To: design team
Subject: kick-off, 5-inch racing quadcopter for rental fleets

A firm that rents first-person-view quadcopters and runs beginners' courses wants its own craft. Beginners crash many times a day, and hobby machines spend too long on the bench. We are to design a 5-inch racing quadcopter frame, complete with motors, pilot's camera and flight electronics. The customer adds propellers and battery.

We plan 2,000 a year. Production cost should stay under 300 euros each.

What it must work with:
- Propellers of 127 mm with a 5 mm bore and M5 nut, each giving 13 N at full throttle at about 30,000 rpm.
- A six-cell pack, 22.2 V and 200 g, with an XT60 plug.
- A 130 g action camera, carried along with the pack. Both must stay put at 8 g.
- Flight electronics on the standard 30.5 mm square with M3 holes.

What we need:
- At most 375 g without battery and propellers.
- It goes into the firm's case with propellers on: 350 x 300 mm in plan.
- A hard landing puts 100 N upward on one motor. The craft must fly on, with nothing bent or cracked.
- Counter staff aren't engineers. Crash damage must be visible when a craft comes back.
- The pilot's camera tilts from 15 to 45 degrees up, is set by hand and stays where it is set. Its lens must not be the first thing to hit a gate.
- One person can change a motor at the field with hand tools and a soldering iron, leaving the flight electronics in place.
- It lands in wet grass and is put away damp.

The maker is a general small-batch firm. It has CNC machining, sheet metal work, printing, heat treatment and finishing in house or nearby. Moulders, foundries, circuit board houses and the usual component catalogues are within reach.

The designer's answer:

**What the crashes and the case ask for**

Three demands pull against each other: 100 N on one motor, 375 g, and a 350 x 300 mm case. My opening mass budget is 290 g: frame 130, motors 4 x 29.5, camera 12, boards 30. That leaves some room for hard use. With pack, action camera and propellers the craft then flies at about 640 g, or 6.3 N. Four rotors at 13 N give just over eight times that, so the 8 g payload case is real: 0.33 kg x 9.81 x 8 = 26 N on whatever carries it.

**Where the rotors go**

The body needs a 26 mm camera bay between 2 mm cheeks, and comes out 36 mm wide. A square X on a 225 mm diagonal puts the motors 79.5 mm off the centreline. The propeller's inner edge is then at 79.5 - 63.5 = 16 mm, inside the body's 18 mm half-width. Widening the square to 90 mm clears the body but sweeps 307 x 307 mm, too long for the case. So I stretch the X sideways: motors at 90 mm across and 67.5 mm fore and aft, on the same 225 mm diagonal. The sweep is 307 x 262 mm. Front and rear tips pass 8 mm apart, and the discs clear the body by 8.5 mm.

**Arms that bend before they hide a crack**

A one-piece X plate has fewest parts, but one broken arm scraps it. I use four separate arms, 4 mm thick, with cornered roots that brace one another between a main plate below and a clamp plate above. Each arm has three M3 bolts.

Carbon laminate would save roughly 16 g over the four arms. It costs several times as much as aluminium sheet, though, and it can split inside without showing. Phenolic laminate is cheap, but a solid arm of it would see 7,650 N·mm / 46.7 mm³ = 164 MPa at the clamp's edge under the landing load, and it breaks near 100.

I choose 7075-T6, with a pocket milled in the underside that leaves a 0.9 mm skin and two ribs. The pocket saves about 7 g an arm. The worst section is 52 mm out, where 100 N x 60.5 mm / 18.2 mm³ gives about 330 MPa, against a yield of 500. The same blow on the arm's tip gives about 460 MPa. The tip reaches 22.7 mm past the motor's axis, so it meets a gate before the 28.4 mm bell does. The price of the pocket is a second, mirrored arm to stock.

The clamp plate is also 7075, 1.2 mm thick. The main plate is 2 mm 6061. Phenolic would save about 14 g there, but it can crack out of sight under an arm root, where aluminium bends and tilts the arm. The top plate and camera cheeks are 2 mm phenolic, which has half the density of aluminium and costs little. In aluminium these three would add about 13 g, and unpocketed arms 28 g. Either would break the mass limit.

All these flat pieces are routed from sheet. At 2,000 a year that needs no tooling, and an outline can change after the first season's crashes.

**The cage and what fills it**

Eight turned 6061 standoffs, 30 mm long, set the height. The front pair stands 72 mm ahead of centre, where it also guards the lens, and carries 6 mm posts above the top plate. The camera case's back corner swings 13.3 mm below its pivot, which leaves 1.7 mm over the floor. The electronics use the height too: the stack screws end 3 mm under the top plate, which leaves a passage for the pack's strap.

The stack screws come up from below through cone washers, which are also the feet. They carry hexagon posts, the speed controller, and the flight controller in silicone grommets. The distribution board stands in the tail bay on 3 mm nylon spacers, with the video transmitter soldered to it. A 0.3 mm glass-epoxy sheet under the spacers insulates it from the main plate.

The action camera sits over strap slots 38.7 mm ahead of centre, and the pack 23 mm behind: 130 x 38.7 = 5,030 g·mm against 200 x 23 = 4,600. At 8 g the pack puts about 15 MPa in the top plate (15.7 N x 52 mm / 4 over 13.4 mm³).

**Motor and propeller**

Ideal power for 13 N through a 127 mm disc is about 270 W. At 60% efficiency that is 450 W, or 0.14 N·m at 30,000 rpm. A 1,600 rpm/V motor gives 9.55 / 1,600 = 0.006 N·m per ampere, so full throttle draws about 24 A. The motor is rated 0.09 N·m steady and 0.18 peak: full throttle is for bursts, while about 8 N a rotor can be held. The speed controller has 45 A a channel. The XT60 takes 60 A steady and 120 A for 10 s, against 96 A for all four.

I buy wound stators, magnets and 684 bearings, and machine the base, cap, ring and shaft. One screw, reached through the arm, releases the bell, so a bent shaft doesn't cost a wound stator. The base is turned and milled 6061. The bell is a 6061 cap with six open spokes, bonded into a mild steel ring. I avoid 7075 for both because the press fits of bearings and shaft keep them in tension, and 7075-T6 can crack under that when damp. The shaft is hardened 420 stainless. Thrust pulls it up against the lower bearing, which bears on a shoulder in the base.

**Camera tilt**

Each cheek has an M2 pivot hole and a curved slot whose ends stop the tilt at 15 and 45 degrees. At 8 g the 13 g camera turns with about 0.01 N·m. Two clamp screws at 50 N and friction 0.2 hold 2 x 50 x 0.2 x 6.7 mm = 0.13 N·m. Nylon-patched screws keep their grip without liquid thread lock.

**Wires**

Three 20 AWG leads lie side by side on each arm, under two heat-shrink sleeves. Their pads are on top of the speed controller, almost wholly outside the flight controller's edge. Two 12 AWG wires run from the XT60 straight to the speed controller, tied to a rear standoff. The video aerial points aft from the tail. The receiver's aerial is tied under the rear right arm.

**Building and mending it**

Nuts are pressed into the main plate, then come arms, clamp plate, bolts, stack screws and posts. The tail board on its sheet and the standoffs follow, then the finished motors, receiver, speed controller and flight controller. The camera goes in between its cheeks, the top plate closes the cage, and the lens's guard posts are screwed on top. To change a motor, take out four screws under the arm and unsolder three leads. At the rear right, a cable tie has to be cut as well.

**Check against the brief**

- Mass, 375 g: about 351 g by tally plus roughly 17 g of wire, 368 g in all and over my 290 g budget; about 16 g of that is the price of aluminium arms instead of carbon, and 14 g that of an aluminium main plate instead of phenolic. The tally counts the distribution board bare, so its capacitors and converter come on top. To be weighed.
- Case: met, 307 x 262 mm. The tail aerial ends inside the propeller sweep.
- 100 N on a motor: the arm holds at 330 MPa. A phenolic main plate would be the weakest link, at an estimated 56 MPa against about 100 for a short load. The 6061 plate yields at about 240 but, being stiffer, takes more of the load. To be tested, with the blow repeated, as these sums leave out fatigue and beginners crash many times a day.
- Payload at 8 g: the top plate is strong enough; strap grip is to be tested.
- Visible damage: met for the arms and the main plate, which bend. One degree at the plate's outer bolt lifts the arm's tip, 105 mm further out, by 1.8 mm. Missed for the motor bearings, which are out of sight. For them, a lamp must light when a run without propellers shakes the gyroscope. The controller's program for it has to be worked out, and the level found by trial. Not shown for the phenolic top plate and cheeks, which crack instead of bending: counter staff must try to spot the cracks in broken samples, and if they can't, these pieces need a coat that shows them.
- Camera range: met, 15 to 45 degrees. Setting by hand: met, as the clamps' 0.13 N·m gives way to about 6 N at the lens's rim, 22.5 mm from the pivot. Its hold is to be tested.
- Lens: met against a flat gate face, as its rim reaches 69 mm ahead and the plates 76 and 80. A bar thinner than the 30 mm between the plates would pass them, but in level flight it meets the front standoffs at 75 mm, 6 mm before the rim. At 45 degrees the rim stands 5 mm above the top plate, exposed if the craft lands inverted. The guard posts with their screw heads stand 7.6 mm above it, so they touch first. Posts and standoffs cost the picture some of its edges. Missed for a level bar when the craft flies pitched forward, as it can pass over the posts. With the camera at 45 degrees the rim's top lies 17 mm behind them and 2.7 mm lower, so about 10 degrees of pitch are enough. To stop such a bar up to 45 degrees of pitch, the posts' heads must stand 5 + 17 = 22 mm above the top plate. That takes posts of about 20 mm instead of 6, for about 3 g more and a little more of the picture. With the craft pitched well forward, an upright rod thinner than the 22 mm between the posts can still reach the lens. A bar across the posts would stop it but cross the picture, so a guard for this has still to be worked out.
- Motor change: met. An arm change is slower, because the inner bolt lies under both boards. Bench time is the firm's complaint, so this has to be timed, and the bolt moved within a key's reach if the boards hold it up.
- Propellers, XT60 and 30.5 mm square: met, with 5 mm shafts threaded M5, an XT60 on the battery lead and M3 stack screws 30.5 mm apart.
- Wet grass: to be tested. The five boards lie open, so they get a waterproof acrylic coating before assembly, with their sockets masked, and the joints soldered in assembly are brushed over too. It can be soldered through for a motor change, and is brushed on again over the new joints before the craft next meets wet grass. The sockets stay uncoated and are the first thing to watch in the test. The motor bases, which the pressed-in bearings keep in some tension, are 6061 like the caps. The bells' blackened mild steel rings, the blackened screws and ordinary 684 bearings will rust when put away damp: the rings need plating, the screws and bearings stainless steel.
- Cost: not costed, which must be done against the 300 euros before release. Aluminium instead of carbon, phenolic plates and tool-free routing serve it.

The glue gap lets a bell's ring and magnets, 8.9 g, sit 0.015 mm off centre. That is 0.13 g·mm, which shakes the arm with 1.3 N at 30,000 rpm and could light the bearings' lamp on a sound motor. So each cured bell is balanced on its shaft, with putty between the magnets, to 0.03 g·mm or 0.3 N. Vibration is to be tested.

One more weak spot remains. The battery rail has no fuse, since a blown one would drop the craft from the air. But a short drops it too and can start a fire: the battery lead needs a fuse that rides out the motors' peak, 4 x 30 = 120 A, its size to be worked out.

**Not yet safe from gates, shorts, worn bearings and rust**

The model that follows lacks the taller guard posts, a guard against upright rods, the battery's fuse, the bearings' lamp and the rust protection, and all five hold up its release. With the distribution board's parts, they must fit in the 7 g left under the mass limit, of which the posts take about 3 g.

design.py (build123d, millimetres) builds the pieces and their assembly, and ends with product, the parts list, where each made piece names the folder of its shop programs. Part 1 of 2:

FILE: design.py
import math

from build123d import *


# ---- Layout
WHEELBASE = 225
MOTOR_X = 90
REACH = WHEELBASE / 2
ARM_ANGLE = math.degrees(math.acos(MOTOR_X / REACH))  # from the sideways axis
CORNERS = {"front left": (1, -1), "front right": (-1, -1), "rear right": (-1, 1), "rear left": (1, 1)}
PLATE_T, DECK_T, ARM_T, STANDOFF_L, CONE_H = 2, 1.2, 4, 30, 3
Z_FLOOR = CONE_H + PLATE_T  # upper face of the main plate
Z_ARM = Z_FLOOR + ARM_T
Z_DECK = Z_ARM + DECK_T
Z_ROOF = Z_FLOOR + STANDOFF_L  # underside of the top plate
BODY_HALF = 18
STANDOFF_X, STANDOFF_MID, STANDOFF_END, STANDOFF_FRONT = 14, 26, 66, 72  # the front pair stands ahead of the lens and guards it
STANDOFFS = [(side * STANDOFF_X, y) for y in (-STANDOFF_FRONT, -STANDOFF_MID, STANDOFF_MID, STANDOFF_END) for side in (1, -1)]
STACK = 30.5  # standard M3 flight controller square
INNER_BOLT, STACK_BOLT, OUTER_BOLT = (7.2, 5.4), (STACK / 2, STACK / 2), (24, 18)
M3_CLEAR, M2_CLEAR = 3.2, 2.2

# Outlines and windows are corners (x, y, radius); of a symmetric one, the half on +x.
ROOT_HALF, WAIST_HALF, PAD_HALF = 9.5, 7.9, 12.2
ROOT_PLAY = 0.1  # from each root face to its centre line
ARM_EDGE = [(22, ROOT_HALF, 150), (52, WAIST_HALF, 300), (89, WAIST_HALF, 70), (105, PAD_HALF, 20), (124, PAD_HALF, 14)]
ARM_POINT = (139.5, 0, 7)
ARM_POCKET, ARM_SKIN = [(35.5, 5, 3.2), (56, 5.4, 100), (86, 6.3, 30), (101.5, 9.3, 3.2)], 0.9
SHAFT_HOLE, TIP_HOLE_AT = 8, 11.7
MOUNT_NEAR, MOUNT_FAR = 16, 19  # the two standard M3 motor patterns
MAIN_EDGE = [(0, -80.5, 25), (BODY_HALF, -77.5, 4), (BODY_HALF, -40, 40), (31, -16, 6), (23.5, 0, 22), (31, 16, 6), (BODY_HALF, 40, 40), (BODY_HALF, 69, 4), (0, 72.5, 30)]
MAIN_MID_WINDOWS = [[(0, -50.5, 2), (9.5, -64, 2.5)], [(0, 48.5, 2), (9, 63.5, 2)], [(0, 41, 2), (8, 29.5, 2)], [(4.5, -37, 2), (8, -27.5, 2)]]
MAIN_SIDE_WINDOWS = [[(3.5, -46.5, 4), (11.3, -57, 1.5), (11.3, -36, 1.5)], [(3.3, 45, 4), (11.7, 31, 1.2), (11.7, 59.5, 1.2)]]
DECK_WING = [(18, 22.6, 8), (33.6, 24.8, 6)]
DECK_WAIST = (24.3, 0, 26)
DECK_TAIL = [(9.8, 22.3, 2), (9.8, 30, 3)]
TIE_HOLE = (4, 26.5)
TOP_EDGE = [(8, -51, 1.5), (10.1, -66, 20), (10.1, -76, 3.6), (BODY_HALF, -76, 3.6), (BODY_HALF, 70, 3.6), (11.3, 70, 3.2), (0, 52.5, 7)]
TOP_MID_WINDOWS = [[(0, -6, 1.5), (8.5, -22.7, 2)], [(0, 6, 1.5), (8.5, 22.7, 2)], [(0, 41, 1.3), (7, 29, 1.6)]]
TOP_SIDE_WINDOWS = [[(3, 0, 6), (11.7, -17, 1.1), (11.7, 17, 1.1)], [(4, 44.5, 4), (11.7, 32.5, 1.6), (11.7, 59.5, 1.1)]]
STRAP_SLOT, STRAP_PITCH, STRAP_Y, STRAP_COUNT = (17, 2), 6, -38.7, 4
TAB_YS, TAB_L, TAB_PLAY, TAB_RELIEF = (-55, -35), 5, 0.25, 1.6
CHEEK_FRONT, CHEEK_REAR = -62.5, -29
CHEEK_FRONT_EDGE = [(CHEEK_FRONT, 10, 1.5), (-54, 4, 4), (-54, -4, 4), (CHEEK_FRONT, -10, 1.5)]  # y, height over the pivot
CHEEK_REAR_EDGE = [(CHEEK_REAR, -10, 1), (-31, -7, 4), (-31, 7, 4), (CHEEK_REAR, 10, 1)]
CHEEK_NOTCH = [(-38.5, 15, 0), (-39.5, 5.5, 4.4), (-47.5, 5.5, 4.4), (-50.5, 15, 0)]
CHEEK_SLOT_Y, CHEEK_SLOT = -35.7, (8.5, 2)
CHEEK_NICK_Y, CHEEK_NICK = -40.7, (9, 2)

# ---- Frame hardware
STANDOFF_AF, STANDOFF_THREAD = 5, 7
CONE_D, CONE_TIP_D, CONE_SEAT_D, CONE_FLOOR = 9, 7.4, 6, 1
POST_AF, POST_H, M3_NUT_H = 5.5, 6, 2.4
PRESS_NUT_D, PRESS_NUT_H, PRESS_NUT_SHANK, PRESS_NUT_SUNK = 6.3, 1.5, 4.25, 1.4  # standard M3 self-clinching nut for sheet metal
STANDOFF_SCREW_L, MOTOR_SCREW_L, STACK_SCREW_L, ARM_BOLT_L, STUD_L, CAMERA_SCREW_L, SHAFT_SCREW_L = 6, 8, 30, 10, 10, 8, 5
GUARD_D, GUARD_H, GUARD_SCREW_L = 6, 6, 12  # posts over the front standoffs; their screw heads stand 2.7 mm above the lens at full tilt
WASHER_D, WASHER_T = 7, 0.5  # ISO 7089 M3: bridges the motor slots and keeps the screws 1 mm off the coils

# ---- Motor: 2306, 1600 rpm/V, 12 teeth and 14 magnets. Heights are over the arm.
BELL_D, RING_Z, RIM_Z, RIM_TOP = 28.4, 5.8, 13, 14
RING_BORE = 26.1  # the 1.15 wall carries the magnets' flux under 1.7 T
SEAT_D, SEAT_Z, SHAFT_TOP = 11, 17, 31.3
SPOKES, SPOKE_W, SPOKE_END, SPOKE_BEVEL, WINDOW_R = 6, 2.2, (13.4, 15.3), 0.45, 1.05
KNURL_PITCH, KNURL_DEPTH = 1.2, 0.2
SPIGOT_Z, SPIGOT_BORE, HUB_Z = 12.1, 24.5, 13.8
FINGER_W, FINGER_Z = 1.5, 10.6  # the spigot ends in a comb that sets each magnet within 0.08
SHAFT_PRESS, BEARING_PRESS = 0.015, 0.01  # interference of the shaft in the cap and of the bearings in the base (N7)
SPIGOT_PLAY, END_FLOAT = 0.03, 0.1  # room for the glue between cap and ring; the shaft screw seats before it loads the bearings
PROP_D, PROP_PITCH, PROP_THREAD_Z = 5, 0.8, 19  # standard M5 propeller shaft
SHAFT_BORE, SHAFT_CHAMFER = 2.05, 0.5
JOURNAL_D, FOOT_THREAD_D, FOOT_THREAD_L = 4, 2.5, 6
COLLAR_D, COLLAR_Z = 6.5, 13.2  # the collar backs the hub against the propeller's nut; a step under it bears on the inner ring alone
BEARING_D, BEARING_W, BEARING_ZS, INNER_RING_D, OUTER_RING_BORE = 9, 4, (2, 9), 5.6, 6  # 684ZZ
SHIM_D, SHIM_T, SHAFT_FOOT = 5.5, 0.5, BEARING_ZS[0] - END_FLOAT
LUG_D, LUG_H, FOOT_D, FOOT_R, BOSS_D = 5, 3, 13, 1.6, 12.4
TUBE_D, TUBE_TOP, TUBE_BORE, LEAD_IN = 11, 13, 8, 0.3
STATOR_D, STATOR_H, STATOR_Z, TEETH = 23, 6, 5.9, 12
YOKE_D, TOOTH_W, SHOE_T, SLOT_MOUTH, BOND_LINE = 13.4, 2.1, 0.7, 1.5, 0.03
COIL_FROM, COIL_TURN, COIL_WIDTHS, COIL_END = 7, 0.9, (3.5, 4, 4.5, 4.9), 1.4
DELTA_Z, DELTA_T, TAIL_AT, TAIL_D, TAIL_BEND = 4.7, 1, 8.1, 1.2, 1.5  # the tails keep 1 mm from the base
JOINT_AT, JOINT_SLEEVE_D, JOINT_LAP = 9, 2.25, 3  # each tail meets its lead so far inside the lead sleeve, in a sleeve of its own
MAGNETS, MAGNET_ARC, AIR_GAP = 14, 18, 0.2
BELL_TURNS = (0, 30, 38, 25)
LEAD_D, LEAD_PITCH = 1.9, 2.2  # 20 AWG silicone wire
SLEEVE_L, SLEEVE_WALL, SLEEVE_TILT = 14, 0.4, 5
MOTOR_SLEEVE_AT, ROOT_SLEEVE_AT = 89, (38, 43, 43, 43)  # inner ends, along the arm
LEAD_Z = LEAD_PITCH / 2 + SLEEVE_WALL

# ---- Camera: 22 mm case between two adapters in the 26 mm bay. Its own z is the line of sight, its y is up.
PIVOT_Y, PIVOT_Z = -45, Z_FLOOR + STANDOFF_L / 2
TILT, TILT_MIN, TILT_MAX = 38, 15, 45
LOCK_R, LOCK_LAG = 6.7, 6  # the clamp screw lies below the pivot, so many degrees behind the case's upright
BAY_W = 2 * STANDOFF_X - PLATE_T
CASE_W, CASE_R, CASE_FRONT, CASE_BACK, CASE_WALL = 22, 2, 2.5, -7.5, 1.2
NOSE_D, NOSE_Z, LENS_THREAD = 15, 8, 12  # M12 x 0.5 lens mount
LENS_D, LENS_Z, LENS_HEAD, BEZEL_W, BEZEL_H, GLASS_D, GLASS_RISE = 17, 22.5, 4, 1.3, 0.8, 10.5, 0.8
CASE_BOSS, SENSOR_Z, CASE_SOCKET = 4.5, -4.5, (-4, -4)
BACK_SCREWS, BACK_SCREW_D, BACK_SCREW_L, BACK_SCREW_CLEAR = [(8, -3.3), (-8, 3.3)], 1.6, 6, 1.8  # through the back and the sensor board into the case

BOARD_T, MINI_T, CHIP_H, PAD_T, TAPE_T = 1.6, 1, 1, 0.1, 1
SOCKET_DEPTH, SOCKET_H, SIGNAL_D, COAX_D = 4.3, 2.9, 0.9, 1.1  # standard JST SH sockets, their flat leads, and U.FL coaxial leads
# Speed controller, 45 x 44 on the standard 30.5 square: a wing of six phase pads each side and a battery tongue aft, all on top
ESC_HALF, ESC_WING_X, ESC_WING_HALF, ESC_TONGUE_HALF, ESC_TONGUE_Y = 19.5, 22.5, 12.5, 10, 24.5
PHASE_PAD, PHASE_X, PHASE_YS = (4, 3), 20.2, (10, 6, 2)
BATTERY_PAD, BATTERY_PAD_AT = (8, 6.5), (5.4, 20.8)
SWITCH, SWITCH_PITCH = (5, 6), (5.2, 6.2)  # the switches keep clear of the metal posts, however these are turned
Z_ESC = Z_DECK + POST_H
Z_PADS = Z_ESC + BOARD_T
# Flight controller, on the same square in four silicone grommets
FC_HALF, GROMMET_D, GROMMET_WAIST, GROMMET_H, GROMMET_FOOT = 18.5, 6, 4, 7, 3.5
ESC_SOCKET_X, RADIO_SOCKET_X, SUPPLY_SOCKET_X = 4.5, -7, -8.5
Z_GROMMET = Z_PADS + M3_NUT_H
Z_CONTROLLER = Z_GROMMET + GROMMET_FOOT
# Distribution board on the floor of the tail bay, inside the cage; the video transmitter is soldered on it and its aerial is tied to the tongue
POWER_HALF, POWER_FRONT, POWER_REAR, POWER_TONGUE_Y, BOARD_LIFT, SHEET_T = 17.5, 31, 61, 70.5, 3, 0.3
POWER_STUDS = [(side * 14.8, y) for y in (34.5, 57.5) for side in (1, -1)]
FEED_X, FEED_Y, FEED_D, FEED_HOLE, SIGNAL_AT = 7.8, 34, 2.3, 1.5, (-13, 50)  # 18 AWG feed from the battery pads, and the flight controller's socket
VIDEO_AT, VIDEO_SIZE, SHIELD_W, SHIELD_H, VIDEO_SOCKET = (4, 53.5), (15, 13), 10.5, 1.5, (-5.8, -4.5)
WHIP_X, WHIP_Y, WHIP_D, WHIP_L, WHIP_TIES = -6, 56, 5, 50, (63.5, 68.3)  # 5.8 GHz dipole whose last 26 mm radiate, behind the tail
Z_BOARD = Z_FLOOR + SHEET_T + BOARD_LIFT
# Receiver behind the camera; its 2.4 GHz T dipole lies across the rear right arm, 70 mm from the video aerial
RECEIVER_AT, RECEIVER_W, RECEIVER_SOCKET = (-4.3, -23.5), 10, (2, 3.2)
DIPOLE_AT, DIPOLE_HUB, DIPOLE_L, DIPOLE_D, ARM_TIE_AT = 52, (9, 14, 3), 60, 2, 54.5
Z_RECEIVER = Z_DECK + TAPE_T
# Battery lead: two 12 AWG silicone wires, tied to the rear right standoff; unplugged, its XT60 lies on the floor behind the tail
PIGTAIL_D, PIGTAIL_X, PIGTAIL_TIE_Z, PLUG_AT, PLUG_HEADING = 4.4, 3.9, 23, (-29, 106), 122
PLUG_L, PLUG_W, PLUG_H, PLUG_BEVEL, PLUG_WALL, PLUG_DEPTH = 15.5, 8.1, 21, 2.6, 0.7, 8  # standard XT60 with its wire cover
PLUG_PITCH, PLUG_PIN_D, PLUG_CUP = 7.2, 3.5, 5
TIE_W, TIE_T, TIE_HEAD = 2.5, 1, (3.6, 5, 4.7)  # standard 2.5 mm cable tie

UP = (Align.CENTER, Align.CENTER, Align.MIN)
DOWN = (Align.CENTER, Align.CENTER, Align.MAX)


def polar(radius, degrees):
    return radius * math.cos(math.radians(degrees)), radius * math.sin(math.radians(degrees))


def four(x, y):
    return [(sx * x, sy * y) for sx, sy in CORNERS.values()]


def both_halves(half):
    return half + [(-x, y, r) for x, y, r in reversed(half) if x]


def outline(corners):
    """A face through corners (x, y, radius), each rounded by its radius."""
    with BuildSketch(mode=Mode.PRIVATE) as sketch:
        with BuildLine():
            bends = []
            for before, (x, y, radius), after in zip(corners[-1:] + corners, corners, corners[1:] + corners):
                corner = Vector(x, y)
                a, b = ((Vector(p[:2]) - corner).normalized() for p in (before, after))
                half = math.radians(a.get_angle(b)) / 2
                leg = radius / math.tan(half)
                bends.append((corner + a * leg, corner + b * leg))
                if radius:
                    ThreePointArc(corner + a * leg, corner + (a + b).normalized() * (radius / math.sin(half) - radius), corner + b * leg)
            for (_, start), (end, _) in zip(bends, bends[1:] + bends):
                Line(start, end)
        make_face()
    face = sketch.face()
    return face if face.normal_at().Z > 0 else -face


def section(points):
    """Half the section (radius, height) of a round piece."""
    return Plane.XZ * outline([(r, z, 0) for r, z in points])


def windows(middle, sides):
    return [outline(both_halves(w)) for w in middle] + [outline([(side * x, y, r) for x, y, r in w]) for w in sides for side in (1, -1)]


def tab_slots():
    """Round-ended slots that leave the square tabs the same play along as across."""
    width = PLATE_T + TAB_PLAY
    with BuildSketch(mode=Mode.PRIVATE) as slots:
        with Locations([(side * STANDOFF_X, y) for side in (1, -1) for y in TAB_YS]):
            SlotCenterToCenter(TAB_L + TAB_PLAY - math.sqrt(width**2 - PLATE_T**2), width, rotation=90)
    return slots.sketch


# ---- Frame
def arm_pocket():
    return outline([(x, -y, r) for x, y, r in ARM_POCKET] + ARM_POCKET[::-1])


def make_arm():
    """x runs from the craft's centre to the motor; it lies with its underside up.

    Full thrust bends it 0.7 mm and it rings at 115 Hz. A 100 N knock gives 330 MPa on the motor and 460 MPa on the tip; it yields at 500.
    """
    slope = math.tan(math.radians(ARM_ANGLE))
    apex = Vector(ROOT_PLAY, ROOT_PLAY).rotate(Axis.Z, -ARM_ANGLE)
    # The cornered root lies against its two neighbours once a blow takes up the bolts' play
    root = [(apex.X + (ROOT_HALF - apex.Y) * slope, ROOT_HALF, 1), (apex.X, apex.Y, 1), (apex.X + (ROOT_HALF + apex.Y) / slope, -ROOT_HALF, 1)]
    with BuildPart() as arm:
        with BuildSketch():
            add(outline(root + [(x, -y, r) for x, y, r in ARM_EDGE] + [ARM_POINT] + ARM_EDGE[::-1]))
            with Locations([Vector(bolt).rotate(Axis.Z, -ARM_ANGLE) for bolt in (INNER_BOLT, STACK_BOLT, OUTER_BOLT)]):
                Circle(M3_CLEAR / 2, mode=Mode.SUBTRACT)
            with Locations((REACH, 0), (REACH + TIP_HOLE_AT, 0)):
                Circle(SHAFT_HOLE / 2, mode=Mode.SUBTRACT)
            with Locations((REACH, 0)), PolarLocations((MOUNT_NEAR + MOUNT_FAR) / 4, 4, 45):
                SlotCenterToCenter((MOUNT_FAR - MOUNT_NEAR) / 2, M3_CLEAR, mode=Mode.SUBTRACT)
        extrude(amount=ARM_T)
        with BuildSketch(Plane.XY.offset(ARM_SKIN)):
            add(arm_pocket())
        extrude(amount=ARM_T, mode=Mode.SUBTRACT)
    return arm.part


def make_mirrored_arm():
    with BuildPart() as arm:
        add(mirror(make_arm(), Plane.XZ, mode=Mode.PRIVATE))
    return arm.part


def make_main_plate():
    with BuildPart() as plate:
        with BuildSketch():
            add(outline(both_halves(MAIN_EDGE)))
            add(windows(MAIN_MID_WINDOWS, MAIN_SIDE_WINDOWS), mode=Mode.SUBTRACT)
            add(tab_slots(), mode=Mode.SUBTRACT)
            with Locations(STANDOFFS + four(*STACK_BOLT)):
                Circle(M3_CLEAR / 2, mode=Mode.SUBTRACT)
            with Locations(four(*INNER_BOLT) + four(*OUTER_BOLT)):
                Circle(PRESS_NUT_SHANK / 2, mode=Mode.SUBTRACT)
            with Locations(POWER_STUDS):
                Circle(M2_CLEAR / 2, mode=Mode.SUBTRACT)
        extrude(amount=PLATE_T)
    return plate.part


def make_clamp_plate():
    """Its nose is like its tail and carries the receiver"""
    with BuildPart() as plate:
        with BuildSketch():
            rear = DECK_WING[::-1] + DECK_TAIL
            add(outline(both_halves([(x, -y, r) for x, y, r in rear[::-1]] + [DECK_WAIST] + rear)))
            with Locations(four(*INNER_BOLT) + four(*STACK_BOLT) + four(*OUTER_BOLT)):
                Circle(M3_CLEAR / 2, mode=Mode.SUBTRACT)
            with Locations([(side * TIE_HOLE[0], TIE_HOLE[1]) for side in (1, -1)]):
                Circle(M2_CLEAR / 2, mode=Mode.SUBTRACT)
        extrude(amount=DECK_T)
    return plate.part


def make_top_plate():
    with BuildPart() as plate:
        with BuildSketch():
            add(outline(both_halves(TOP_EDGE)))
            add(windows(TOP_MID_WINDOWS, TOP_SIDE_WINDOWS), mode=Mode.SUBTRACT)
            add(tab_slots(), mode=Mode.SUBTRACT)
            with Locations((0, STRAP_Y)), GridLocations(0, STRAP_PITCH, 1, STRAP_COUNT):
                SlotOverall(*STRAP_SLOT, mode=Mode.SUBTRACT)
            with Locations(STANDOFFS):
                Circle(M3_CLEAR / 2, mode=Mode.SUBTRACT)
        extrude(amount=PLATE_T)
    return plate.part


def make_camera_plate():
    """x is the craft's y; y is the height over the camera's pivot."""
    half = STANDOFF_L / 2
    with BuildPart() as plate:
        with BuildSketch():
            add(outline([(CHEEK_FRONT, half, 0.5), *CHEEK_FRONT_EDGE, (CHEEK_FRONT, -half, 0.5), (CHEEK_REAR, -half, 0.5), *CHEEK_REAR_EDGE, (CHEEK_REAR, half, 0.5), *CHEEK_NOTCH]))
            with Locations([(y, side * half) for y in TAB_YS for side in (1, -1)]):
                Rectangle(TAB_L, 2 * PLATE_T)
                with GridLocations(TAB_L + TAB_RELIEF, 0, 2, 1):
                    Circle(TAB_RELIEF / 2, mode=Mode.SUBTRACT)  # lets the shoulder seat
            with Locations((CHEEK_SLOT_Y, 0)):
                SlotOverall(*CHEEK_SLOT, rotation=90, mode=Mode.SUBTRACT)
            with Locations((CHEEK_NICK_Y, -half)):
                SlotOverall(*CHEEK_NICK, rotation=90, mode=Mode.SUBTRACT)
            with Locations((PIVOT_Y, 0)):
                Circle(M2_CLEAR / 2, mode=Mode.SUBTRACT)
            # The clamp screw's slot, whose ends stop the tilt
            with BuildLine(mode=Mode.PRIVATE) as swing:
                CenterArc((PIVOT_Y, 0), LOCK_R, 270 + LOCK_LAG - TILT_MAX + 0.8, TILT_MAX - TILT_MIN - 1.6)
            SlotArc(swing.edge(), M2_CLEAR, mode=Mode.SUBTRACT)
        extrude(amount=PLATE_T)
    return plate.part


def make_standoff():
    with BuildPart() as standoff:
        with BuildSketch():
            RegularPolygon(STANDOFF_AF / 2, 6, major_radius=False)
        extrude(amount=STANDOFF_L)
        for end in (Plane.XY.offset(STANDOFF_L), Plane.XY.reverse()):
            with Locations(end):
                Cylinder(3 / 2, STANDOFF_THREAD, align=DOWN, mode=Mode.SUBTRACT)
        Hole(2.5 / 2)  # the tap drill runs through
    return standoff.part


def make_cone_washer():
    """Spreads a stack screw's load and shields its head; the craft lands on these"""
    with BuildPart() as washer:
        revolve(section([(M3_CLEAR / 2, 0), (CONE_D / 2, 0), (CONE_D / 2, CONE_FLOOR), (CONE_TIP_D / 2, CONE_H), (CONE_SEAT_D / 2, CONE_H), (CONE_SEAT_D / 2, CONE_FLOOR), (M3_CLEAR / 2, CONE_FLOOR)]), Axis.Z)
    return washer.part


# ---- Motor
def make_motor_base():
    tube, seat, bore = TUBE_D / 2, (BEARING_D - BEARING_PRESS) / 2, TUBE_BORE / 2
    with BuildPart() as base:
        with BuildSketch() as foot:
            Circle(FOOT_D / 2)
            for turn in (45, -45):
                SlotCenterToCenter(MOUNT_NEAR, LUG_D, rotation=turn)
            fillet([v for v in foot.vertices() if abs(math.hypot(v.X, v.Y) - FOOT_D / 2) < 0.01 and abs(v.Y) > 1], FOOT_R)
        extrude(amount=LUG_H)
        revolve(section([(0, 0), (BOSS_D / 2, 0), (BOSS_D / 2, STATOR_Z), (tube, STATOR_Z), (tube, TUBE_TOP - LEAD_IN), (tube - LEAD_IN, TUBE_TOP), (0, TUBE_TOP)]), Axis.Z)
        low, high = BEARING_ZS[0] + BEARING_W, BEARING_ZS[1]
        revolve(section([(0, 0), (seat + LEAD_IN, 0), (seat, LEAD_IN), (seat, low), (bore, low), (bore, high), (seat, high), (seat, TUBE_TOP - LEAD_IN), (seat + LEAD_IN, TUBE_TOP), (0, TUBE_TOP)]), Axis.Z, mode=Mode.SUBTRACT)
        with PolarLocations(MOUNT_NEAR / 2, 4, 45):
            Hole(3 / 2, LUG_H)
    return base.part


def cap_height(radius):
    """The cone that the spokes' backs lie on."""
    return SEAT_Z - (radius - SEAT_D / 2) * (SEAT_Z - SPOKE_END[1]) / (SPOKE_END[0] - SEAT_D / 2)


def cap_gap(radius):
    """The gap between two spokes, out to that radius; it is centred on +x."""
    with BuildSketch(mode=Mode.PRIVATE) as gap:
        apex = SPOKE_W / 2 / math.sin(math.pi / SPOKES)
        Polygon((apex, 0), *[Vector(apex, 0) + Vector(polar(2 * radius, side * 180 / SPOKES)) for side in (-1, 1)], align=None)
        Circle(radius, mode=Mode.INTERSECT)
        Circle(SEAT_D / 2, mode=Mode.SUBTRACT)
        fillet([v for v in gap.vertices() if abs(v.Y) > 0.1], WINDOW_R)
    return gap.face()


def bevel_path(side):
    """Ends of the line on which a spoke's bevel meets its flank; the spoke lies on +x."""
    return [Vector(x, side * SPOKE_W / 2, cap_height(math.hypot(x, SPOKE_W / 2)) - SPOKE_BEVEL) for x in (SEAT_D / 2 + 1, BELL_D / 2 + 1)]


def knurl_lines():
    return [(k + 0.5) * KNURL_PITCH for k in range(-4, 4)]


def make_bell_cap():
    rim, spigot, hub = BELL_D / 2, (RING_BORE - SPIGOT_PLAY) / 2, PROP_D / 2
    with BuildPart() as cap:
        revolve(section([(hub, HUB_Z), (SPIGOT_BORE / 2, HUB_Z), (SPIGOT_BORE / 2, FINGER_Z), (spigot - 0.2, FINGER_Z), (spigot, FINGER_Z + 0.2), (spigot, RIM_Z), (rim, RIM_Z), (rim, RIM_TOP), SPOKE_END, (SEAT_D / 2, SEAT_Z), (hub, SEAT_Z)]), Axis.Z)
        # A seat for each magnet, between two fingers
        with BuildSketch(Plane.XY.offset(FINGER_Z)):
            Circle(rim)
            with PolarLocations(RING_BORE / 2, MAGNETS):
                Rectangle(RING_BORE - STATOR_D, FINGER_W, mode=Mode.SUBTRACT)
        extrude(amount=SPIGOT_Z - FINGER_Z, mode=Mode.SUBTRACT)
        for height, radius in ((SPIGOT_Z, SPIGOT_BORE / 2), (RIM_TOP, rim + 3)):
            gap = cap_gap(radius)
            with BuildSketch(Plane.XY.offset(height)):
                with PolarLocations(0, SPOKES, 180 / SPOKES):
                    add(gap)
            extrude(amount=SEAT_Z, mode=Mode.SUBTRACT)
        for side in (1, -1):
            start, end = bevel_path(side)
            vee = Face(Wire.make_polygon([start, start + Vector(0, -0.8, 0.8), start + Vector(0, 0.8, 0.8)]))
            with PolarLocations(0, SPOKES):
                add(Solid.extrude(vee, end - start), mode=Mode.SUBTRACT)
        # Crossed grooves grip the propeller's hub
        for plane in (Plane.XZ, Plane.YZ):
            with BuildSketch(plane):
                with Locations([(at, SEAT_Z - KNURL_DEPTH) for at in knurl_lines()]):
                    Polygon((0, 0), (0.4, 0.4), (-0.4, 0.4), align=None)
            extrude(amount=SEAT_D, both=True, mode=Mode.SUBTRACT)
    return cap.part


def make_flux_ring():
    with BuildPart() as ring:
        with BuildSketch(Plane.XY.offset(RING_Z)):
            Circle(BELL_D / 2)
            Circle(RING_BORE / 2, mode=Mode.SUBTRACT)
        extrude(amount=RIM_Z - RING_Z)
    return ring.part


def make_motor_shaft():
    foot, journal, seat, stud = SHAFT_FOOT, JOURNAL_D / 2, (PROP_D + SHAFT_PRESS) / 2, PROP_D / 2
    with BuildPart() as shaft:
        revolve(section([(0, foot), (journal - LEAD_IN, foot), (journal, foot + LEAD_IN), (journal, TUBE_TOP), (INNER_RING_D / 2, TUBE_TOP), (INNER_RING_D / 2, COLLAR_Z), (COLLAR_D / 2, COLLAR_Z),
                         (COLLAR_D / 2, HUB_Z), (seat, HUB_Z), (seat, SEAT_Z), (stud, SEAT_Z + 0.1), (stud, SHAFT_TOP - SHAFT_CHAMFER), (stud - SHAFT_CHAMFER, SHAFT_TOP), (0, SHAFT_TOP)]), Axis.Z)
        Cylinder(SHAFT_BORE / 2, SHAFT_TOP, align=UP, mode=Mode.SUBTRACT)
        with Locations((0, 0, foot)):
            Cylinder(FOOT_THREAD_D / 2, FOOT_THREAD_L, align=UP, mode=Mode.SUBTRACT)
    return shaft.part


def make_stator_core():
    with BuildPart() as core:
        with BuildSketch(Plane.XY.offset(STATOR_Z)):
            Circle(STATOR_D / 2)
            Circle(STATOR_D / 2 - SHOE_T, mode=Mode.SUBTRACT)
            with PolarLocations(STATOR_D / 2, TEETH, 180 / TEETH):
                Rectangle(4 * SHOE_T, SLOT_MOUTH, mode=Mode.SUBTRACT)
            with PolarLocations(0, TEETH):
                Rectangle((STATOR_D - SHOE_T) / 2, TOOTH_W, align=(Align.MIN, Align.CENTER))
            Circle(YOKE_D / 2)
            Circle(TUBE_D / 2 + BOND_LINE, mode=Mode.SUBTRACT)
        extrude(amount=STATOR_H)
    return core.part


MOTOR_SLEEVE = Pos(MOTOR_SLEEVE_AT - REACH, 0, LEAD_Z) * Rot(0, -SLEEVE_TILT, 0)
JOINT = MOTOR_SLEEVE * Pos(JOINT_AT, 0, 0) * Rot(0, -90, 0)  # z points along the lead


def phase_tail(d):
    """From the ring of links down, and out between two lugs to its solder joint."""
    knee = LEAD_Z + (REACH - MOTOR_SLEEVE_AT - TAIL_AT) * math.tan(math.radians(SLEEVE_TILT))
    with BuildPart(mode=Mode.PRIVATE) as tail:
        with BuildLine():
            FilletPolyline((-TAIL_AT, 0, DELTA_Z), (-TAIL_AT, 0, knee), JOINT.position, radius=TAIL_BEND)
        with BuildSketch(Plane.XY.offset(DELTA_Z)):
            with Locations((-TAIL_AT, 0)):
                Circle(d / 2)
        sweep()
    return tail.part


def make_joint_sleeves():
    """Heat-shrink over each of the three tails, from the winding to beyond the joint, where it laps the lead's insulation"""
    outside, inside = phase_tail(JOINT_SLEEVE_D), phase_tail(TAIL_D + 2 * BOND_LINE)
    with BuildPart() as sleeves:
        with GridLocations(0, LEAD_PITCH, 1, 3):
            add(outside)
            add(inside, mode=Mode.SUBTRACT)
        with BuildSketch(Plane(JOINT)):
            with GridLocations(0, LEAD_PITCH, 1, 3):
                Circle(JOINT_SLEEVE_D / 2)
                Circle(LEAD_D / 2, mode=Mode.SUBTRACT)
        extrude(amount=JOINT_LAP)
    return sleeves.part


def make_stator_winding():
    """Twelve coils; under them the ring of links that joins them in delta, with a tail for each lead."""
    with BuildPart(mode=Mode.PRIVATE) as coil:
        for k, width in enumerate(COIL_WIDTHS):
            with BuildSketch(Plane.YZ.offset(COIL_FROM + k * COIL_TURN)):
                with Locations((0, STATOR_Z + STATOR_H / 2)):
                    RectangleRounded(width, STATOR_H + 2 * COIL_END - 0.3 * (k % 2), COIL_END)
                    Rectangle(TOOTH_W + 0.1, STATOR_H + 0.1, mode=Mode.SUBTRACT)
            extrude(amount=COIL_TURN)
    tail = phase_tail(TAIL_D)
    with BuildPart() as winding:
        with BuildSketch(Plane.XY.offset(DELTA_Z)):
            Circle(TAIL_AT + TAIL_D)
            Circle(BOSS_D / 2 + 0.2, mode=Mode.SUBTRACT)
        extrude(amount=DELTA_T)
        with GridLocations(0, LEAD_PITCH, 1, 3):
            add(tail)
        with PolarLocations(0, TEETH):
            add(coil.part)
    return winding.part


def make_magnet():
    inner, outer = STATOR_D / 2 + AIR_GAP, RING_BORE / 2 - BOND_LINE
    with BuildPart() as magnet:
        revolve(section([(inner, STATOR_Z), (outer, STATOR_Z), (outer, SPIGOT_Z), (inner, SPIGOT_Z)]), Axis.Z, MAGNET_ARC)
    return magnet.part


# ---- Standard parts
def make_ring(outer, bore, height):
    with BuildPart() as ring:
        Cylinder(outer / 2, height, align=UP)
        Hole(bore / 2)
    return ring.part


def screw(d, length, head_d, head_h, key, button=False):
    with BuildPart() as part:
        Cylinder(head_d / 2, head_h, align=UP)
        top = part.edges().filter_by(GeomType.CIRCLE).sort_by(Axis.Z)[-1]
        if button:
            drop, flat = 0.85 * head_h, 0.62 * key
            ball = ((head_d / 2) ** 2 - flat**2 + drop**2) / (2 * drop)
            with Locations((0, 0, head_h - drop - (ball - drop))):
                Sphere(math.hypot(head_d / 2, ball - drop), mode=Mode.INTERSECT)
        else:
            chamfer(top, d / 12)
        Cylinder(d / 2, length, align=DOWN)
        chamfer(part.edges().sort_by(Axis.Z)[0], 0.12 * d)
        with BuildSketch(Plane.XY.offset(head_h)):
            RegularPolygon(key / 2, 6, major_radius=False)
        extrude(amount=-0.62 * head_h, mode=Mode.SUBTRACT)
    return part.part


def make_button_screw(length):
    return screw(3, length, 5.7, 1.65, 2, button=True)


def make_arm_bolt(length):
    return screw(3, length, 5.5, 2, 2)


def make_shaft_screw():
    return screw(FOOT_THREAD_D, SHAFT_SCREW_L, 4.7, 1.4, 1.5, button=True)


def make_m2_screw(length):
    return screw(2, length, 3.8, 2, 1.5)


def make_back_screw():
    return screw(BACK_SCREW_D, BACK_SCREW_L, 3, 0.9, 0.9, button=True)


def make_nut(d, across, height):
    with BuildPart() as nut:
        Cylinder(0.59 * across, height, align=UP)
        chamfer(nut.edges().filter_by(GeomType.CIRCLE), 0.08 * across)
        with BuildSketch():
            RegularPolygon(across / 2, 6, major_radius=False)
            Circle(d / 2, mode=Mode.SUBTRACT)
        extrude(amount=height, mode=Mode.INTERSECT)
    return nut.part


def make_hex_spacer(d, across, height):
    with BuildPart() as spacer:
        with BuildSketch():
            RegularPolygon(across / 2, 6, major_radius=False)
            Circle(d / 2, mode=Mode.SUBTRACT)
        extrude(amount=height)
    return spacer.part


def make_press_nut():
    """The sheet is squeezed into the groove of its shank; drawn at the hole's size"""
    with BuildPart() as nut:
        Cylinder(PRESS_NUT_D / 2, PRESS_NUT_H, align=DOWN)
        Cylinder(PRESS_NUT_SHANK / 2, PRESS_NUT_SUNK, align=UP)
        Hole(3 / 2)
    return nut.part


def make_lock_nut(d, across, hexagon, height):
    with BuildPart() as nut:
        add(make_nut(d, across, hexagon))
        Cylinder(0.45 * across, height, align=UP)
        Hole(d / 2)
    return nut.part


def make_cable_tie(corners, slant=0):
    """Drawn tight round a bundle of that outline, and cut off at its head; a loop that binds two crossing things is tipped by slant."""
    plane, bundle = Plane.XY.rotated((slant, 0, 0)), outline([(x, y / math.cos(math.radians(slant)), r) for x, y, r in corners])
    box = bundle.bounding_box()
    with BuildPart() as tie:
        with BuildSketch(plane):
            add(bundle)
            offset(amount=TIE_T)
            add(bundle, mode=Mode.SUBTRACT)
        extrude(amount=TIE_W / 2, dir=(0, 0, 1), both=True)
        with Locations(plane.location * Pos(box.max.X + (TIE_T + TIE_HEAD[0]) / 2, box.center().Y)):
            Box(*TIE_HEAD)
    return tie.part


def make_sleeve():
    """Heat-shrink over three leads that lie side by side along x."""
    with BuildPart() as sleeve:
        with BuildSketch(Plane.YZ):
            SlotCenterToCenter(2 * LEAD_PITCH, LEAD_PITCH + 2 * SLEEVE_WALL)
            SlotCenterToCenter(2 * LEAD_PITCH, LEAD_PITCH, mode=Mode.SUBTRACT)
        extrude(amount=SLEEVE_L)
    return sleeve.part


# ---- Camera
SIDE_SCREWS = [(0, 0), polar(LOCK_R, 180 + LOCK_LAG)]  # y, z in the case: pivot and clamp


def make_camera_case():
    room = CASE_W - 2 * CASE_WALL
    with BuildPart() as case:
        with BuildSketch(Plane.XY.offset(CASE_BACK + CASE_WALL)):
            RectangleRounded(CASE_W, CASE_W, CASE_R)
        extrude(amount=CASE_FRONT - CASE_BACK - CASE_WALL)
        fillet(case.edges().group_by(Axis.Z)[-1], 1)
        Cylinder(NOSE_D / 2, NOSE_Z, align=UP)
        for width, top in ((room, SENSOR_Z + MINI_T), (LENS_THREAD + 0.5, CASE_FRONT - CASE_WALL)):
            with BuildSketch(Plane.XY.offset(CASE_BACK)):
                RectangleRounded(width, room, CASE_R - CASE_WALL)
            extrude(amount=top - CASE_BACK, mode=Mode.SUBTRACT)
        Cylinder(LENS_THREAD / 2, NOSE_Z, align=UP, mode=Mode.SUBTRACT)
        for x in (CASE_W / 2 - CASE_BOSS, -CASE_W / 2):
            with BuildSketch(Plane.YZ.offset(x)):
                with Locations(SIDE_SCREWS):
                    Circle(2 / 2)
            extrude(amount=CASE_BOSS, mode=Mode.SUBTRACT)
        with BuildSketch(Plane.XY.offset(CASE_BACK)):
            with Locations(BACK_SCREWS):
                Circle(BACK_SCREW_D / 2)
        extrude(amount=BACK_SCREW_L + 0.5, mode=Mode.SUBTRACT)
    return case.part


def make_camera_back():
    with BuildPart() as back:
        with BuildSketch(Plane.XY.offset(CASE_BACK)):
            RectangleRounded(CASE_W, CASE_W, CASE_R)
            with Locations(CASE_SOCKET):
                Rectangle(6.4, 3.2, mode=Mode.SUBTRACT)
        extrude(amount=CASE_WALL)
        with Locations([(*at, CASE_BACK) for at in BACK_SCREWS]):
            Cylinder(BACK_SCREW_D, SENSOR_Z - CASE_BACK, align=UP)  # presses the sensor board on its seat
            Hole(BACK_SCREW_CLEAR / 2)
    return back.part


def make_sensor_board():
    with BuildPart() as board:
        with BuildSketch(Plane.XY.offset(SENSOR_Z)):
            RectangleRounded(19.5, 19.5, 1)
            with Locations(BACK_SCREWS):
                Circle(BACK_SCREW_CLEAR / 2, mode=Mode.SUBTRACT)
        extrude(amount=MINI_T)
        with Locations((0, 0, SENSOR_Z + MINI_T)):
            Box(10, 10, 1.5, align=UP)  # image sensor
        with Locations((*CASE_SOCKET, SENSOR_Z)):
            Box(6, 2.9, SENSOR_Z - CASE_BACK, align=DOWN)  # socket
    return board.part


def make_lens_barrel():
    stem, head = LENS_THREAD / 2, LENS_D / 2
    with BuildPart() as barrel:
        revolve(section([(3.5, CASE_FRONT), (stem, CASE_FRONT), (stem, NOSE_Z), (stem + 1, NOSE_Z), (stem + 1, NOSE_Z + 2.5), (stem, NOSE_Z + 2.5), (stem, LENS_Z - LENS_HEAD - 2), (head, LENS_Z - LENS_HEAD),
                         (head, LENS_Z - BEZEL_H), (head - BEZEL_W, LENS_Z - BEZEL_H), (head - BEZEL_W, LENS_Z - 0.3), (GLASS_D / 2, LENS_Z - 0.3), (GLASS_D / 2, LENS_Z - 2), (3.5, LENS_Z - 2)]), Axis.Z)
    return barrel.part


def make_lens_glass():
    with BuildPart() as glass:
        with BuildSketch(Plane.XZ):
            with BuildLine():
                Polyline((0, LENS_Z + GLASS_RISE), (0, LENS_Z - 2), (GLASS_D / 2, LENS_Z - 2), (GLASS_D / 2, LENS_Z - 0.3))
                TangentArc((0, LENS_Z + GLASS_RISE), (GLASS_D / 2, LENS_Z - 0.3), tangent=(1, 0))
            make_face()
        revolve(axis=Axis.Z)
    return glass.part


def make_camera_adapter():
    with BuildPart() as adapter:
        with BuildSketch(Plane.YZ):
            with Locations((0, (CASE_FRONT + CASE_BACK - 0.5) / 2)):
                RectangleRounded(CASE_W - 2, CASE_FRONT - CASE_BACK - 0.5, 1.5)
            with Locations(SIDE_SCREWS):
                Circle(M2_CLEAR / 2, mode=Mode.SUBTRACT)
        extrude(amount=(BAY_W - CASE_W) / 2)
    return adapter.part


# ---- Electronics
def make_distribution_board():
    left, right = WHIP_X + WHIP_D / 2, WHIP_X - WHIP_D / 2
    tongue = [(left, POWER_REAR, 1), (left, POWER_TONGUE_Y, 0.5), (right, POWER_TONGUE_Y, 0.5), (right, POWER_REAR, 1)]
    with BuildPart() as board:
        with BuildSketch():
            add(outline([(-POWER_HALF, POWER_FRONT, 2.5), (POWER_HALF, POWER_FRONT, 2.5), (POWER_HALF, POWER_REAR, 2.5), *tongue, (-POWER_HALF, POWER_REAR, 2.5)]))
            with Locations(POWER_STUDS):
                Circle(M2_CLEAR / 2, mode=Mode.SUBTRACT)
            with Locations((0, FEED_Y)), GridLocations(2 * FEED_X, 0, 2, 1):
                Circle(FEED_HOLE / 2, mode=Mode.SUBTRACT)
        extrude(amount=BOARD_T)
    return board.part


def make_tail_sheet():
    """Insulates the distribution board from the main plate"""
    with BuildPart() as sheet:
        with BuildSketch():
            with Locations((0, (POWER_FRONT + POWER_REAR) / 2)):
                RectangleRounded(2 * POWER_HALF, POWER_REAR - POWER_FRONT, 2.5)
            with Locations(POWER_STUDS):
                Circle(M2_CLEAR / 2, mode=Mode.SUBTRACT)
        extrude(amount=SHEET_T)
    return sheet.part


def make_battery_plug():
    """XT60: two pins in a shroud whose bevelled end marks minus; the wires enter at z = 0."""
    with BuildPart() as plug:
        with BuildSketch() as shroud:
            Rectangle(PLUG_W, PLUG_L)
            chamfer(shroud.vertices().group_by(Axis.Y)[0], PLUG_BEVEL)
        extrude(amount=PLUG_H)
        with BuildSketch(Plane.XY.offset(PLUG_H)):
            add(shroud.sketch)
            offset(amount=-PLUG_WALL, kind=Kind.INTERSECTION)
        extrude(amount=-PLUG_DEPTH, mode=Mode.SUBTRACT)
        with GridLocations(0, PLUG_PITCH, 1, 2):
            Cylinder(PLUG_PIN_D / 2, PLUG_H - 1, align=UP)
            Cylinder(PIGTAIL_D / 2, PLUG_CUP, align=UP, mode=Mode.SUBTRACT)
    return plug.part


def bought_board(half, thickness, parts, stack_holes=0):
    """A board with its larger parts and pads: x, y, width, length, height; below it if that is negative."""
    with BuildPart() as board:
        with BuildSketch():
            add(outline(both_halves(half)))
            if stack_holes:
                with Locations(four(*STACK_BOLT)):
                    Circle(stack_holes / 2, mode=Mode.SUBTRACT)
        extrude(amount=thickness)
        for x, y, width, length, height in parts:
            with Locations((x, y, thickness if height > 0 else 0)):
                Box(width, length, abs(height), align=UP if height > 0 else DOWN)
    return board.part


def rectangle(width, length, radius):
    return [(width / 2, side * length / 2, radius) for side in (-1, 1)]


def socket(x, edge, ways, side=1):
    """A keyed socket whose mouth is flush with the front or rear edge at that y; side -1 is under the board."""
    return x, edge - math.copysign(SOCKET_DEPTH / 2, edge), ways + 2, SOCKET_DEPTH, side * SOCKET_H


def make_speed_controller():
    """Six switches for each motor underneath; on top its four processors, the pads and the flight controller's socket."""
    wing = [(ESC_WING_X, ESC_WING_HALF, 1), (ESC_HALF, ESC_WING_HALF, 0.5), (ESC_HALF, ESC_HALF, 3)]
    edge = [(x, -y, r) for x, y, r in wing[::-1]] + wing + [(ESC_TONGUE_HALF, ESC_HALF, 1), (ESC_TONGUE_HALF, ESC_TONGUE_Y, 1)]
    switches = [(at.position.X, at.position.Y, *SWITCH, -CHIP_H) for at in GridLocations(*SWITCH_PITCH, 4, 6)]
    pads = [(*at, *PHASE_PAD, PAD_T) for y in PHASE_YS for at in four(PHASE_X, y)] + [(x, y, *BATTERY_PAD, PAD_T) for x, y in four(*BATTERY_PAD_AT) if y > 0]
    processors = [(x, y, 4, 4, CHIP_H) for x, y in four(9, 6)]
    return bought_board(edge, BOARD_T, switches + pads + processors + [socket(ESC_SOCKET_X, -ESC_HALF, 8)], M3_CLEAR)


def make_flight_controller():
    """Gyroscope in the middle, processor, USB socket to the right; sockets for speed controller, camera and receiver ahead and for the supply aft."""
    chips = [(0, 0, 3, 3, CHIP_H), (8.5, 0, 10, 10, CHIP_H), (3.6 - FC_HALF, 0, 7.2, 9, 3.2)]
    sockets = [socket(ESC_SOCKET_X, -FC_HALF, 8), socket(CASE_SOCKET[0], -FC_HALF, 3), socket(RADIO_SOCKET_X, -FC_HALF, 4, -1), socket(SUPPLY_SOCKET_X, FC_HALF, 4)]
    return bought_board(rectangle(2 * FC_HALF, 2 * FC_HALF, 3), BOARD_T, chips + sockets, GROMMET_WAIST)


def make_grommet():
    """Holds the gyroscope's board clear of screw and nuts on every side."""
    with BuildPart() as grommet:
        add(make_ring(GROMMET_D, 3, GROMMET_H))
        with BuildSketch(Plane.XY.offset(GROMMET_FOOT)):
            Circle(GROMMET_D)
            Circle(GROMMET_WAIST / 2, mode=Mode.SUBTRACT)
        extrude(amount=BOARD_T, mode=Mode.SUBTRACT)
    return grommet.part


def make_video_transmitter():
    """Screened radio and U.FL socket; its flat back sheds the heat into the distribution board's copper."""
    return bought_board(rectangle(*VIDEO_SIZE, 0.5), MINI_T, [(1.5, 0, SHIELD_W, SHIELD_W, SHIELD_H), (*VIDEO_SOCKET, 2.6, 2.6, SHIELD_H)])


def make_receiver():
    """Radio chip and U.FL socket."""
    return bought_board(rectangle(RECEIVER_W, RECEIVER_W, 0.5), MINI_T, [(0, -1.5, 4, 4, CHIP_H), (*RECEIVER_SOCKET, 2.6, 2.6, SHIELD_H)])


def make_video_aerial():
    with BuildPart() as aerial:
        Cylinder(WHIP_D / 2, WHIP_L, align=UP)
        fillet(aerial.edges().sort_by(Axis.Z)[-1], 2)
    return aerial.part


def make_control_aerial():
    """The lead enters the hub along +x; the two elements stand out sideways."""
    length, _, height = DIPOLE_HUB
    with BuildPart() as aerial:
        Box(*DIPOLE_HUB, align=(Align.MIN, Align.CENTER, Align.MAX))
        with Locations((length - DIPOLE_D, 0, -height / 2)):
            Cylinder(DIPOLE_D / 2, DIPOLE_L, rotation=(90, 0, 0))
    return aerial.part


# What each cable tie is drawn round: arm, root sleeve and dipole; tongue and video aerial; standoff and battery lead
ARM_BUNDLE = both_halves([(DIPOLE_HUB[1] / 2, -ARM_T - DIPOLE_HUB[2], 0), (8, -ARM_T, 0), (8, 0, 0), (2.7, 3.3, 1.5)])
AERIAL_BUNDLE = both_halves([(WHIP_D / 2, 0, 0), (WHIP_D / 2, BOARD_T + WHIP_D, 2.4)])
STANDOFF_R = STANDOFF_AF / math.sqrt(3)
LEAD_BUNDLE = [(*polar(STANDOFF_R, turn), 0) for turn in (90, 150, 210, 270)] + [(STANDOFF_AF / 2 + 2 * PIGTAIL_D, side * STANDOFF_R, PIGTAIL_D / 2) for side in (-1, 1)]


def make_receiver_tape():
    with BuildPart() as tape:
        Box(RECEIVER_W, RECEIVER_W, TAPE_T, align=UP)
    return tape.part


# ---- Places
def heading(sx, sy):
    x, y = polar(1, ARM_ANGLE)
    return math.degrees(math.atan2(sy * y, sx * x))


FLIP = Rot(180, 0, 0)
ARMS = [Pos(0, 0, Z_ARM) * Rot(0, 0, heading(*corner)) for corner in CORNERS.values()]
MOTORS = [arm * Pos(REACH, 0, 0) for arm in ARMS]
MOTOR_HOLES = [motor * Rot(0, 0, 45 + 90 * k) * Pos(MOUNT_NEAR / 2, 0, -ARM_T) * FLIP for motor in MOTORS for k in range(4)]
BELLS = [Pos(motor.position) * Rot(0, 0, turn) for motor, turn in zip(MOTORS, BELL_TURNS)]
CAMERA = Pos(0, PIVOT_Y, PIVOT_Z) * Rot(90 - TILT, 0, 0)
MOTOR_SLEEVES = [motor * MOTOR_SLEEVE for motor in MOTORS]
ROOT_SLEEVES = [arm * Pos(at + SLEEVE_L, 0, LEAD_Z) * Rot(0, 0, 180) * Rot(0, -SLEEVE_TILT, 0) for arm, at in zip(ARMS, ROOT_SLEEVE_AT)]
ARM_BOLTS = four(*INNER_BOLT) + four(*OUTER_BOLT)
DIPOLE = ARMS[2] * Pos(DIPOLE_AT, 0, -ARM_T)
PLUG = Pos(*PLUG_AT, PLUG_W / 2) * Rot(0, 0, PLUG_HEADING) * Rot(0, 90, 0)
PACK_Y = 23  # the pack's middle, which balances an action camera over the strap slots


def side_screw(side, hole):
    return CAMERA * Pos(side * (BAY_W / 2 + PLATE_T), *hole) * Rot(0, side * 90, 0)


# ---- Wiring
def cable(d, finish, corners, first="frame"):
    """A cable along corners (x, y, z), bent at each to 3.3 diameters' radius; its first end is on the body named."""
    points = [Vector(corner) for corner in corners]
    ways = [(b - a).normalized() for a, b in zip(points, points[1:])]
    stations = [(points[0], ways[0])]
    for corner, before, after in zip(points[1:], ways, ways[1:]):
        leg = max(3.3 * d * math.tan(math.radians(before.get_angle(after)) / 2), 1)
        stations += [(corner - before * leg, before), (corner + after * leg, after)]
    stations.append((points[-1], ways[-1]))
    return {"d": d, "finish": finish, "through": [["frame" if k else first, [round(v, 2) for v in at], [round(v, 3) for v in way]] for k, (at, way) in enumerate(stations)]}


PHASE_TURNS = ((23.8, 12.7), (25.6, 8.8), (27.4, 5))  # where each lead, rising from its root sleeve, levels out toward its pad


def motor_leads():
    level = Z_PADS + PAD_T + LEAD_D / 2
    for (sx, sy), outer, inner in zip(CORNERS.values(), MOTOR_SLEEVES, ROOT_SLEEVES):
        for k, (x, y), pad in zip((1, 0, -1), PHASE_TURNS, PHASE_YS):
            across = sx * sy * k * LEAD_PITCH
            spots = [outer * Pos(JOINT_AT, across, 0), outer * Pos(-1.5, across, 0.1), inner * Pos(-1.5, -across, 0.1), inner * Pos(SLEEVE_L + 2, -across, 0)]
            yield cable(LEAD_D, "black rubber", [spot.position for spot in spots] + [(sx * x, sy * y, level), (sx * PHASE_X, sy * pad, level)])

def power_leads():
    """From each battery pad, plus on the right: the battery lead to the XT60, and the distribution board's feed."""
    start, thick, thin = BATTERY_PAD_AT[1] - 2, Z_PADS + PAD_T + PIGTAIL_D / 2, Z_PADS + PAD_T + FEED_D / 2
    for side, colour in ((-1, "red rubber"), (1, "black rubber")):
        x, tied = side * PIGTAIL_X, STANDOFF_AF / 2 - STANDOFF_X + PIGTAIL_D * (1 + side / 2)
        plug = [(PLUG * Pos(0, -side * PLUG_PITCH / 2, z)).position for z in (-7, PLUG_CUP)]
        yield cable(PIGTAIL_D, colour, [(x, start, thick), (x, STANDOFF_END - 28, thick), (tied, STANDOFF_END - 8, PIGTAIL_TIE_Z), (tied, STANDOFF_END + 11, PIGTAIL_TIE_Z), *plug])
        yield cable(FEED_D, colour, [(side * FEED_X, start, thin), (side * FEED_X, FEED_Y, thin), (side * FEED_X, FEED_Y, Z_BOARD + BOARD_T)])


def signal_leads():
    """Speed controller, camera, receiver and distribution board to the flight controller."""
    low, over, under = Z_PADS + SOCKET_H / 2, Z_CONTROLLER + BOARD_T + SOCKET_H / 2, Z_CONTROLLER - SOCKET_H / 2
    loop, radio = -ESC_HALF - 4, RECEIVER_AT[1] - RECEIVER_W / 2 + 1
    plug = [(CAMERA * Pos(*CASE_SOCKET, CASE_BACK - out)).position for out in (0, 9.3)]
    yield cable(SIGNAL_D, "black rubber", [(ESC_SOCKET_X, y, z) for y, z in ((-ESC_HALF, low), (loop, low), (loop, over), (-FC_HALF, over))])
    yield cable(SIGNAL_D, "black rubber", [*plug, (plug[1].X, -STANDOFF_MID, over), (plug[1].X, -FC_HALF, over)], first="camera")
    for pin in (-1.5, -0.5, 0.5, 1.5):
        yield cable(SIGNAL_D, "black rubber", [(RADIO_SOCKET_X + pin, y, z) for y, z in ((radio, Z_RECEIVER + MINI_T), (radio, under), (-FC_HALF, under))])
    yield cable(SIGNAL_D, "black rubber", [(*SIGNAL_AT, Z_BOARD + BOARD_T + SOCKET_DEPTH), (*SIGNAL_AT, over), (SUPPLY_SOCKET_X, FEED_Y, over), (SUPPLY_SOCKET_X, FC_HALF, over)])


def aerial_leads():
    """Transmitter to video aerial; receiver, under the speed controller and round the frame's right waist, to the dipole."""
    video = Vector(*VIDEO_AT, Z_BOARD + BOARD_T + WHIP_D / 2) + Vector(VIDEO_SOCKET)
    radio = Vector(*RECEIVER_AT, Z_RECEIVER + MINI_T + SHIELD_H + COAX_D / 2) + Vector(RECEIVER_SOCKET)
    hub = [(DIPOLE * Pos(x, 0, -DIPOLE_HUB[2] / 2)).position for x in (-8, 0)]
    yield cable(COAX_D, "black rubber", [video, (WHIP_X, video.Y, video.Z), (WHIP_X, WHIP_Y, video.Z)])
    yield cable(COAX_D, "black rubber", [radio, radio + Vector(0, 6), (-DECK_WAIST[0], 0, radio.Z), (hub[0].X, 8, hub[0].Z), *hub])


def copies(name, numbers):
    return [f"{name}-{n}" for n in numbers]


def of_motor(name, n, each=1):
    return copies(name, range((n - 1) * each + 1, n * each + 1))


def motor_steps(n):
    """One motor. Its bell is built aside and the comb takes the magnets. The cured bell is balanced with putty between the magnets, a bench job that is no step here"""
    at = MOTOR_SLEEVES[n - 1]
    sleeve = {"put": [f"Lead sleeve-{n}"], "from": list((at * Pos(-1, 0, 0)).position - at.position), "travel": SLEEVE_L}
    outer, inner = of_motor("Bearing outer ring", n, 2), of_motor("Bearing inner ring", n, 2)
    bell = [{"put": [f"Bell cap-{n}"]}, below([f"Flux ring-{n}"]), below(of_motor("Magnet", n, MAGNETS)), below([f"Motor shaft-{n}"], 35)]
    # The shaft is pressed into the upper bearing against a tube that reaches its inner ring through the empty lower seat.
    # The lower bearing follows under a flat ram on both its rings, with the shaft's top on the anvil and a fork behind the base's lugs, so no force passes the balls.
    return [{"group": f"bell {n}", "steps": bell},
            {"group": f"motor {n}", "steps": [{"put": [f"Motor base-{n}"]}, above([outer[1], inner[1]]), above([f"Stator core-{n}", f"Stator winding-{n}", f"Joint sleeves-{n}"]),
                                              sleeve, above([f"@bell {n}"]), below([outer[0], inner[0]]), below([f"Shaft washer-{n}"]), below([f"Shaft screw-{n}"])]},
            above([f"@motor {n}"]), below(of_motor("Washer", n, 4)), below(of_motor("Motor screw", n, 4))]


def above(names, travel=20):
    return {"put": names, "from": [0, 0, 1], "travel": travel}


def below(names, travel=20):
    return {"put": names, "from": [0, 0, -1], "travel": travel}


def tied(name):
    return {"put": [name], "in_place": "tied"}


def beside(names, side):
    return {"put": names, "from": [side, 0, 0], "travel": 12}


def low_head(length, grams):
    return {"bought": f"low head socket cap screw DIN 7984 M3x{length} with thread lock", "material": "steel", "finish": "stainless steel", "grams": grams, "threads": [thread(True, 3, 0.5, (0, 0, 0), (0, 0, -length))]}


def cable_tie(grams):
    return {"bought": "cable tie 2.5 x 100, nylon, 80 N", "material": "pa66", "finish": "black plastic", "grams": grams, "flexible": True}


def tapped(name, material, finish, grams, d, pitch, start, end):
    return {"bought": name, "material": material, "finish": finish, "grams": grams, "threads": [thread(False, d, pitch, (0, 0, start), (0, 0, end))]}


def thread(male, d, pitch, start, end):
    return {"male": male, "d": d, "pitch": pitch, "from": list(start), "to": list(end)}


if __name__ == "__main__":
    arm, mirrored_arm, camera_plate, standoff, cone, post = make_arm(), make_mirrored_arm(), make_camera_plate(), make_standoff(), make_cone_washer(), make_hex_spacer(3, POST_AF, POST_H)
    base, cap, ring, shaft, core, winding, magnet = make_motor_base(), make_bell_cap(), make_flux_ring(), make_motor_shaft(), make_stator_core(), make_stator_winding(), make_magnet()
    outer_ring, inner_ring, shim = make_ring(BEARING_D, OUTER_RING_BORE, BEARING_W), make_ring(INNER_RING_D, JOURNAL_D, BEARING_W), make_ring(SHIM_D, 2.7, SHIM_T)
    standoff_screw, motor_screw, stack_screw, guard_screw = (make_button_screw(length) for length in (STANDOFF_SCREW_L, MOTOR_SCREW_L, STACK_SCREW_L, GUARD_SCREW_L))
    arm_bolt, camera_screw, shaft_screw, stud = make_arm_bolt(ARM_BOLT_L), make_m2_screw(CAMERA_SCREW_L), make_shaft_screw(), make_m2_screw(STUD_L)
    press_nut, post_nut, stack_nut, board_nut = make_press_nut(), make_nut(3, POST_AF, M3_NUT_H), make_lock_nut(3, POST_AF, M3_NUT_H, 4), make_lock_nut(2, 4, 1.6, 2.2)
    washer, spacer, grommet, adapter = make_ring(WASHER_D, M3_CLEAR, WASHER_T), make_ring(4, M2_CLEAR, BOARD_LIFT), make_grommet(), make_camera_adapter()
    guard = make_ring(GUARD_D, M3_CLEAR, GUARD_H)
    sleeve, joint_sleeves, aerial_tie, back_screw = make_sleeve(), make_joint_sleeves(), make_cable_tie(AERIAL_BUNDLE), make_back_screw()
    assembly = Compound(children=[
        Pos(0, 0, CONE_H) * make_main_plate(),  # Main plate-1
        *[at * FLIP * arm for at in ARMS[0::2]],  # Arm
        *[at * FLIP * mirrored_arm for at in ARMS[1::2]],  # Mirrored arm
        Pos(0, 0, Z_ARM) * make_clamp_plate(),  # Clamp plate-1
        Pos(0, 0, Z_ROOF) * make_top_plate(),  # Top plate-1
        *[Location(Plane.YZ.offset(side * STANDOFF_X - PLATE_T / 2)) * Pos(0, PIVOT_Z, 0) * camera_plate for side in (1, -1)],  # Camera plate
        *[Pos(x, y, Z_FLOOR) * Rot(0, 0, 30) * standoff for x, y in STANDOFFS],  # Standoff
        *[Pos(x, y, CONE_H) * FLIP * standoff_screw for x, y in STANDOFFS],  # Standoff screw
        *[Pos(x, y, Z_ROOF + PLATE_T) * standoff_screw for x, y in STANDOFFS[2:]],  # Standoff screw
        *[Pos(x, y, Z_ROOF + PLATE_T) * guard for x, y in STANDOFFS[:2]],  # Guard post
        *[Pos(x, y, Z_ROOF + PLATE_T + GUARD_H) * guard_screw for x, y in STANDOFFS[:2]],  # Guard screw
        *[Pos(x, y, Z_DECK) * arm_bolt for x, y in ARM_BOLTS],  # Arm bolt
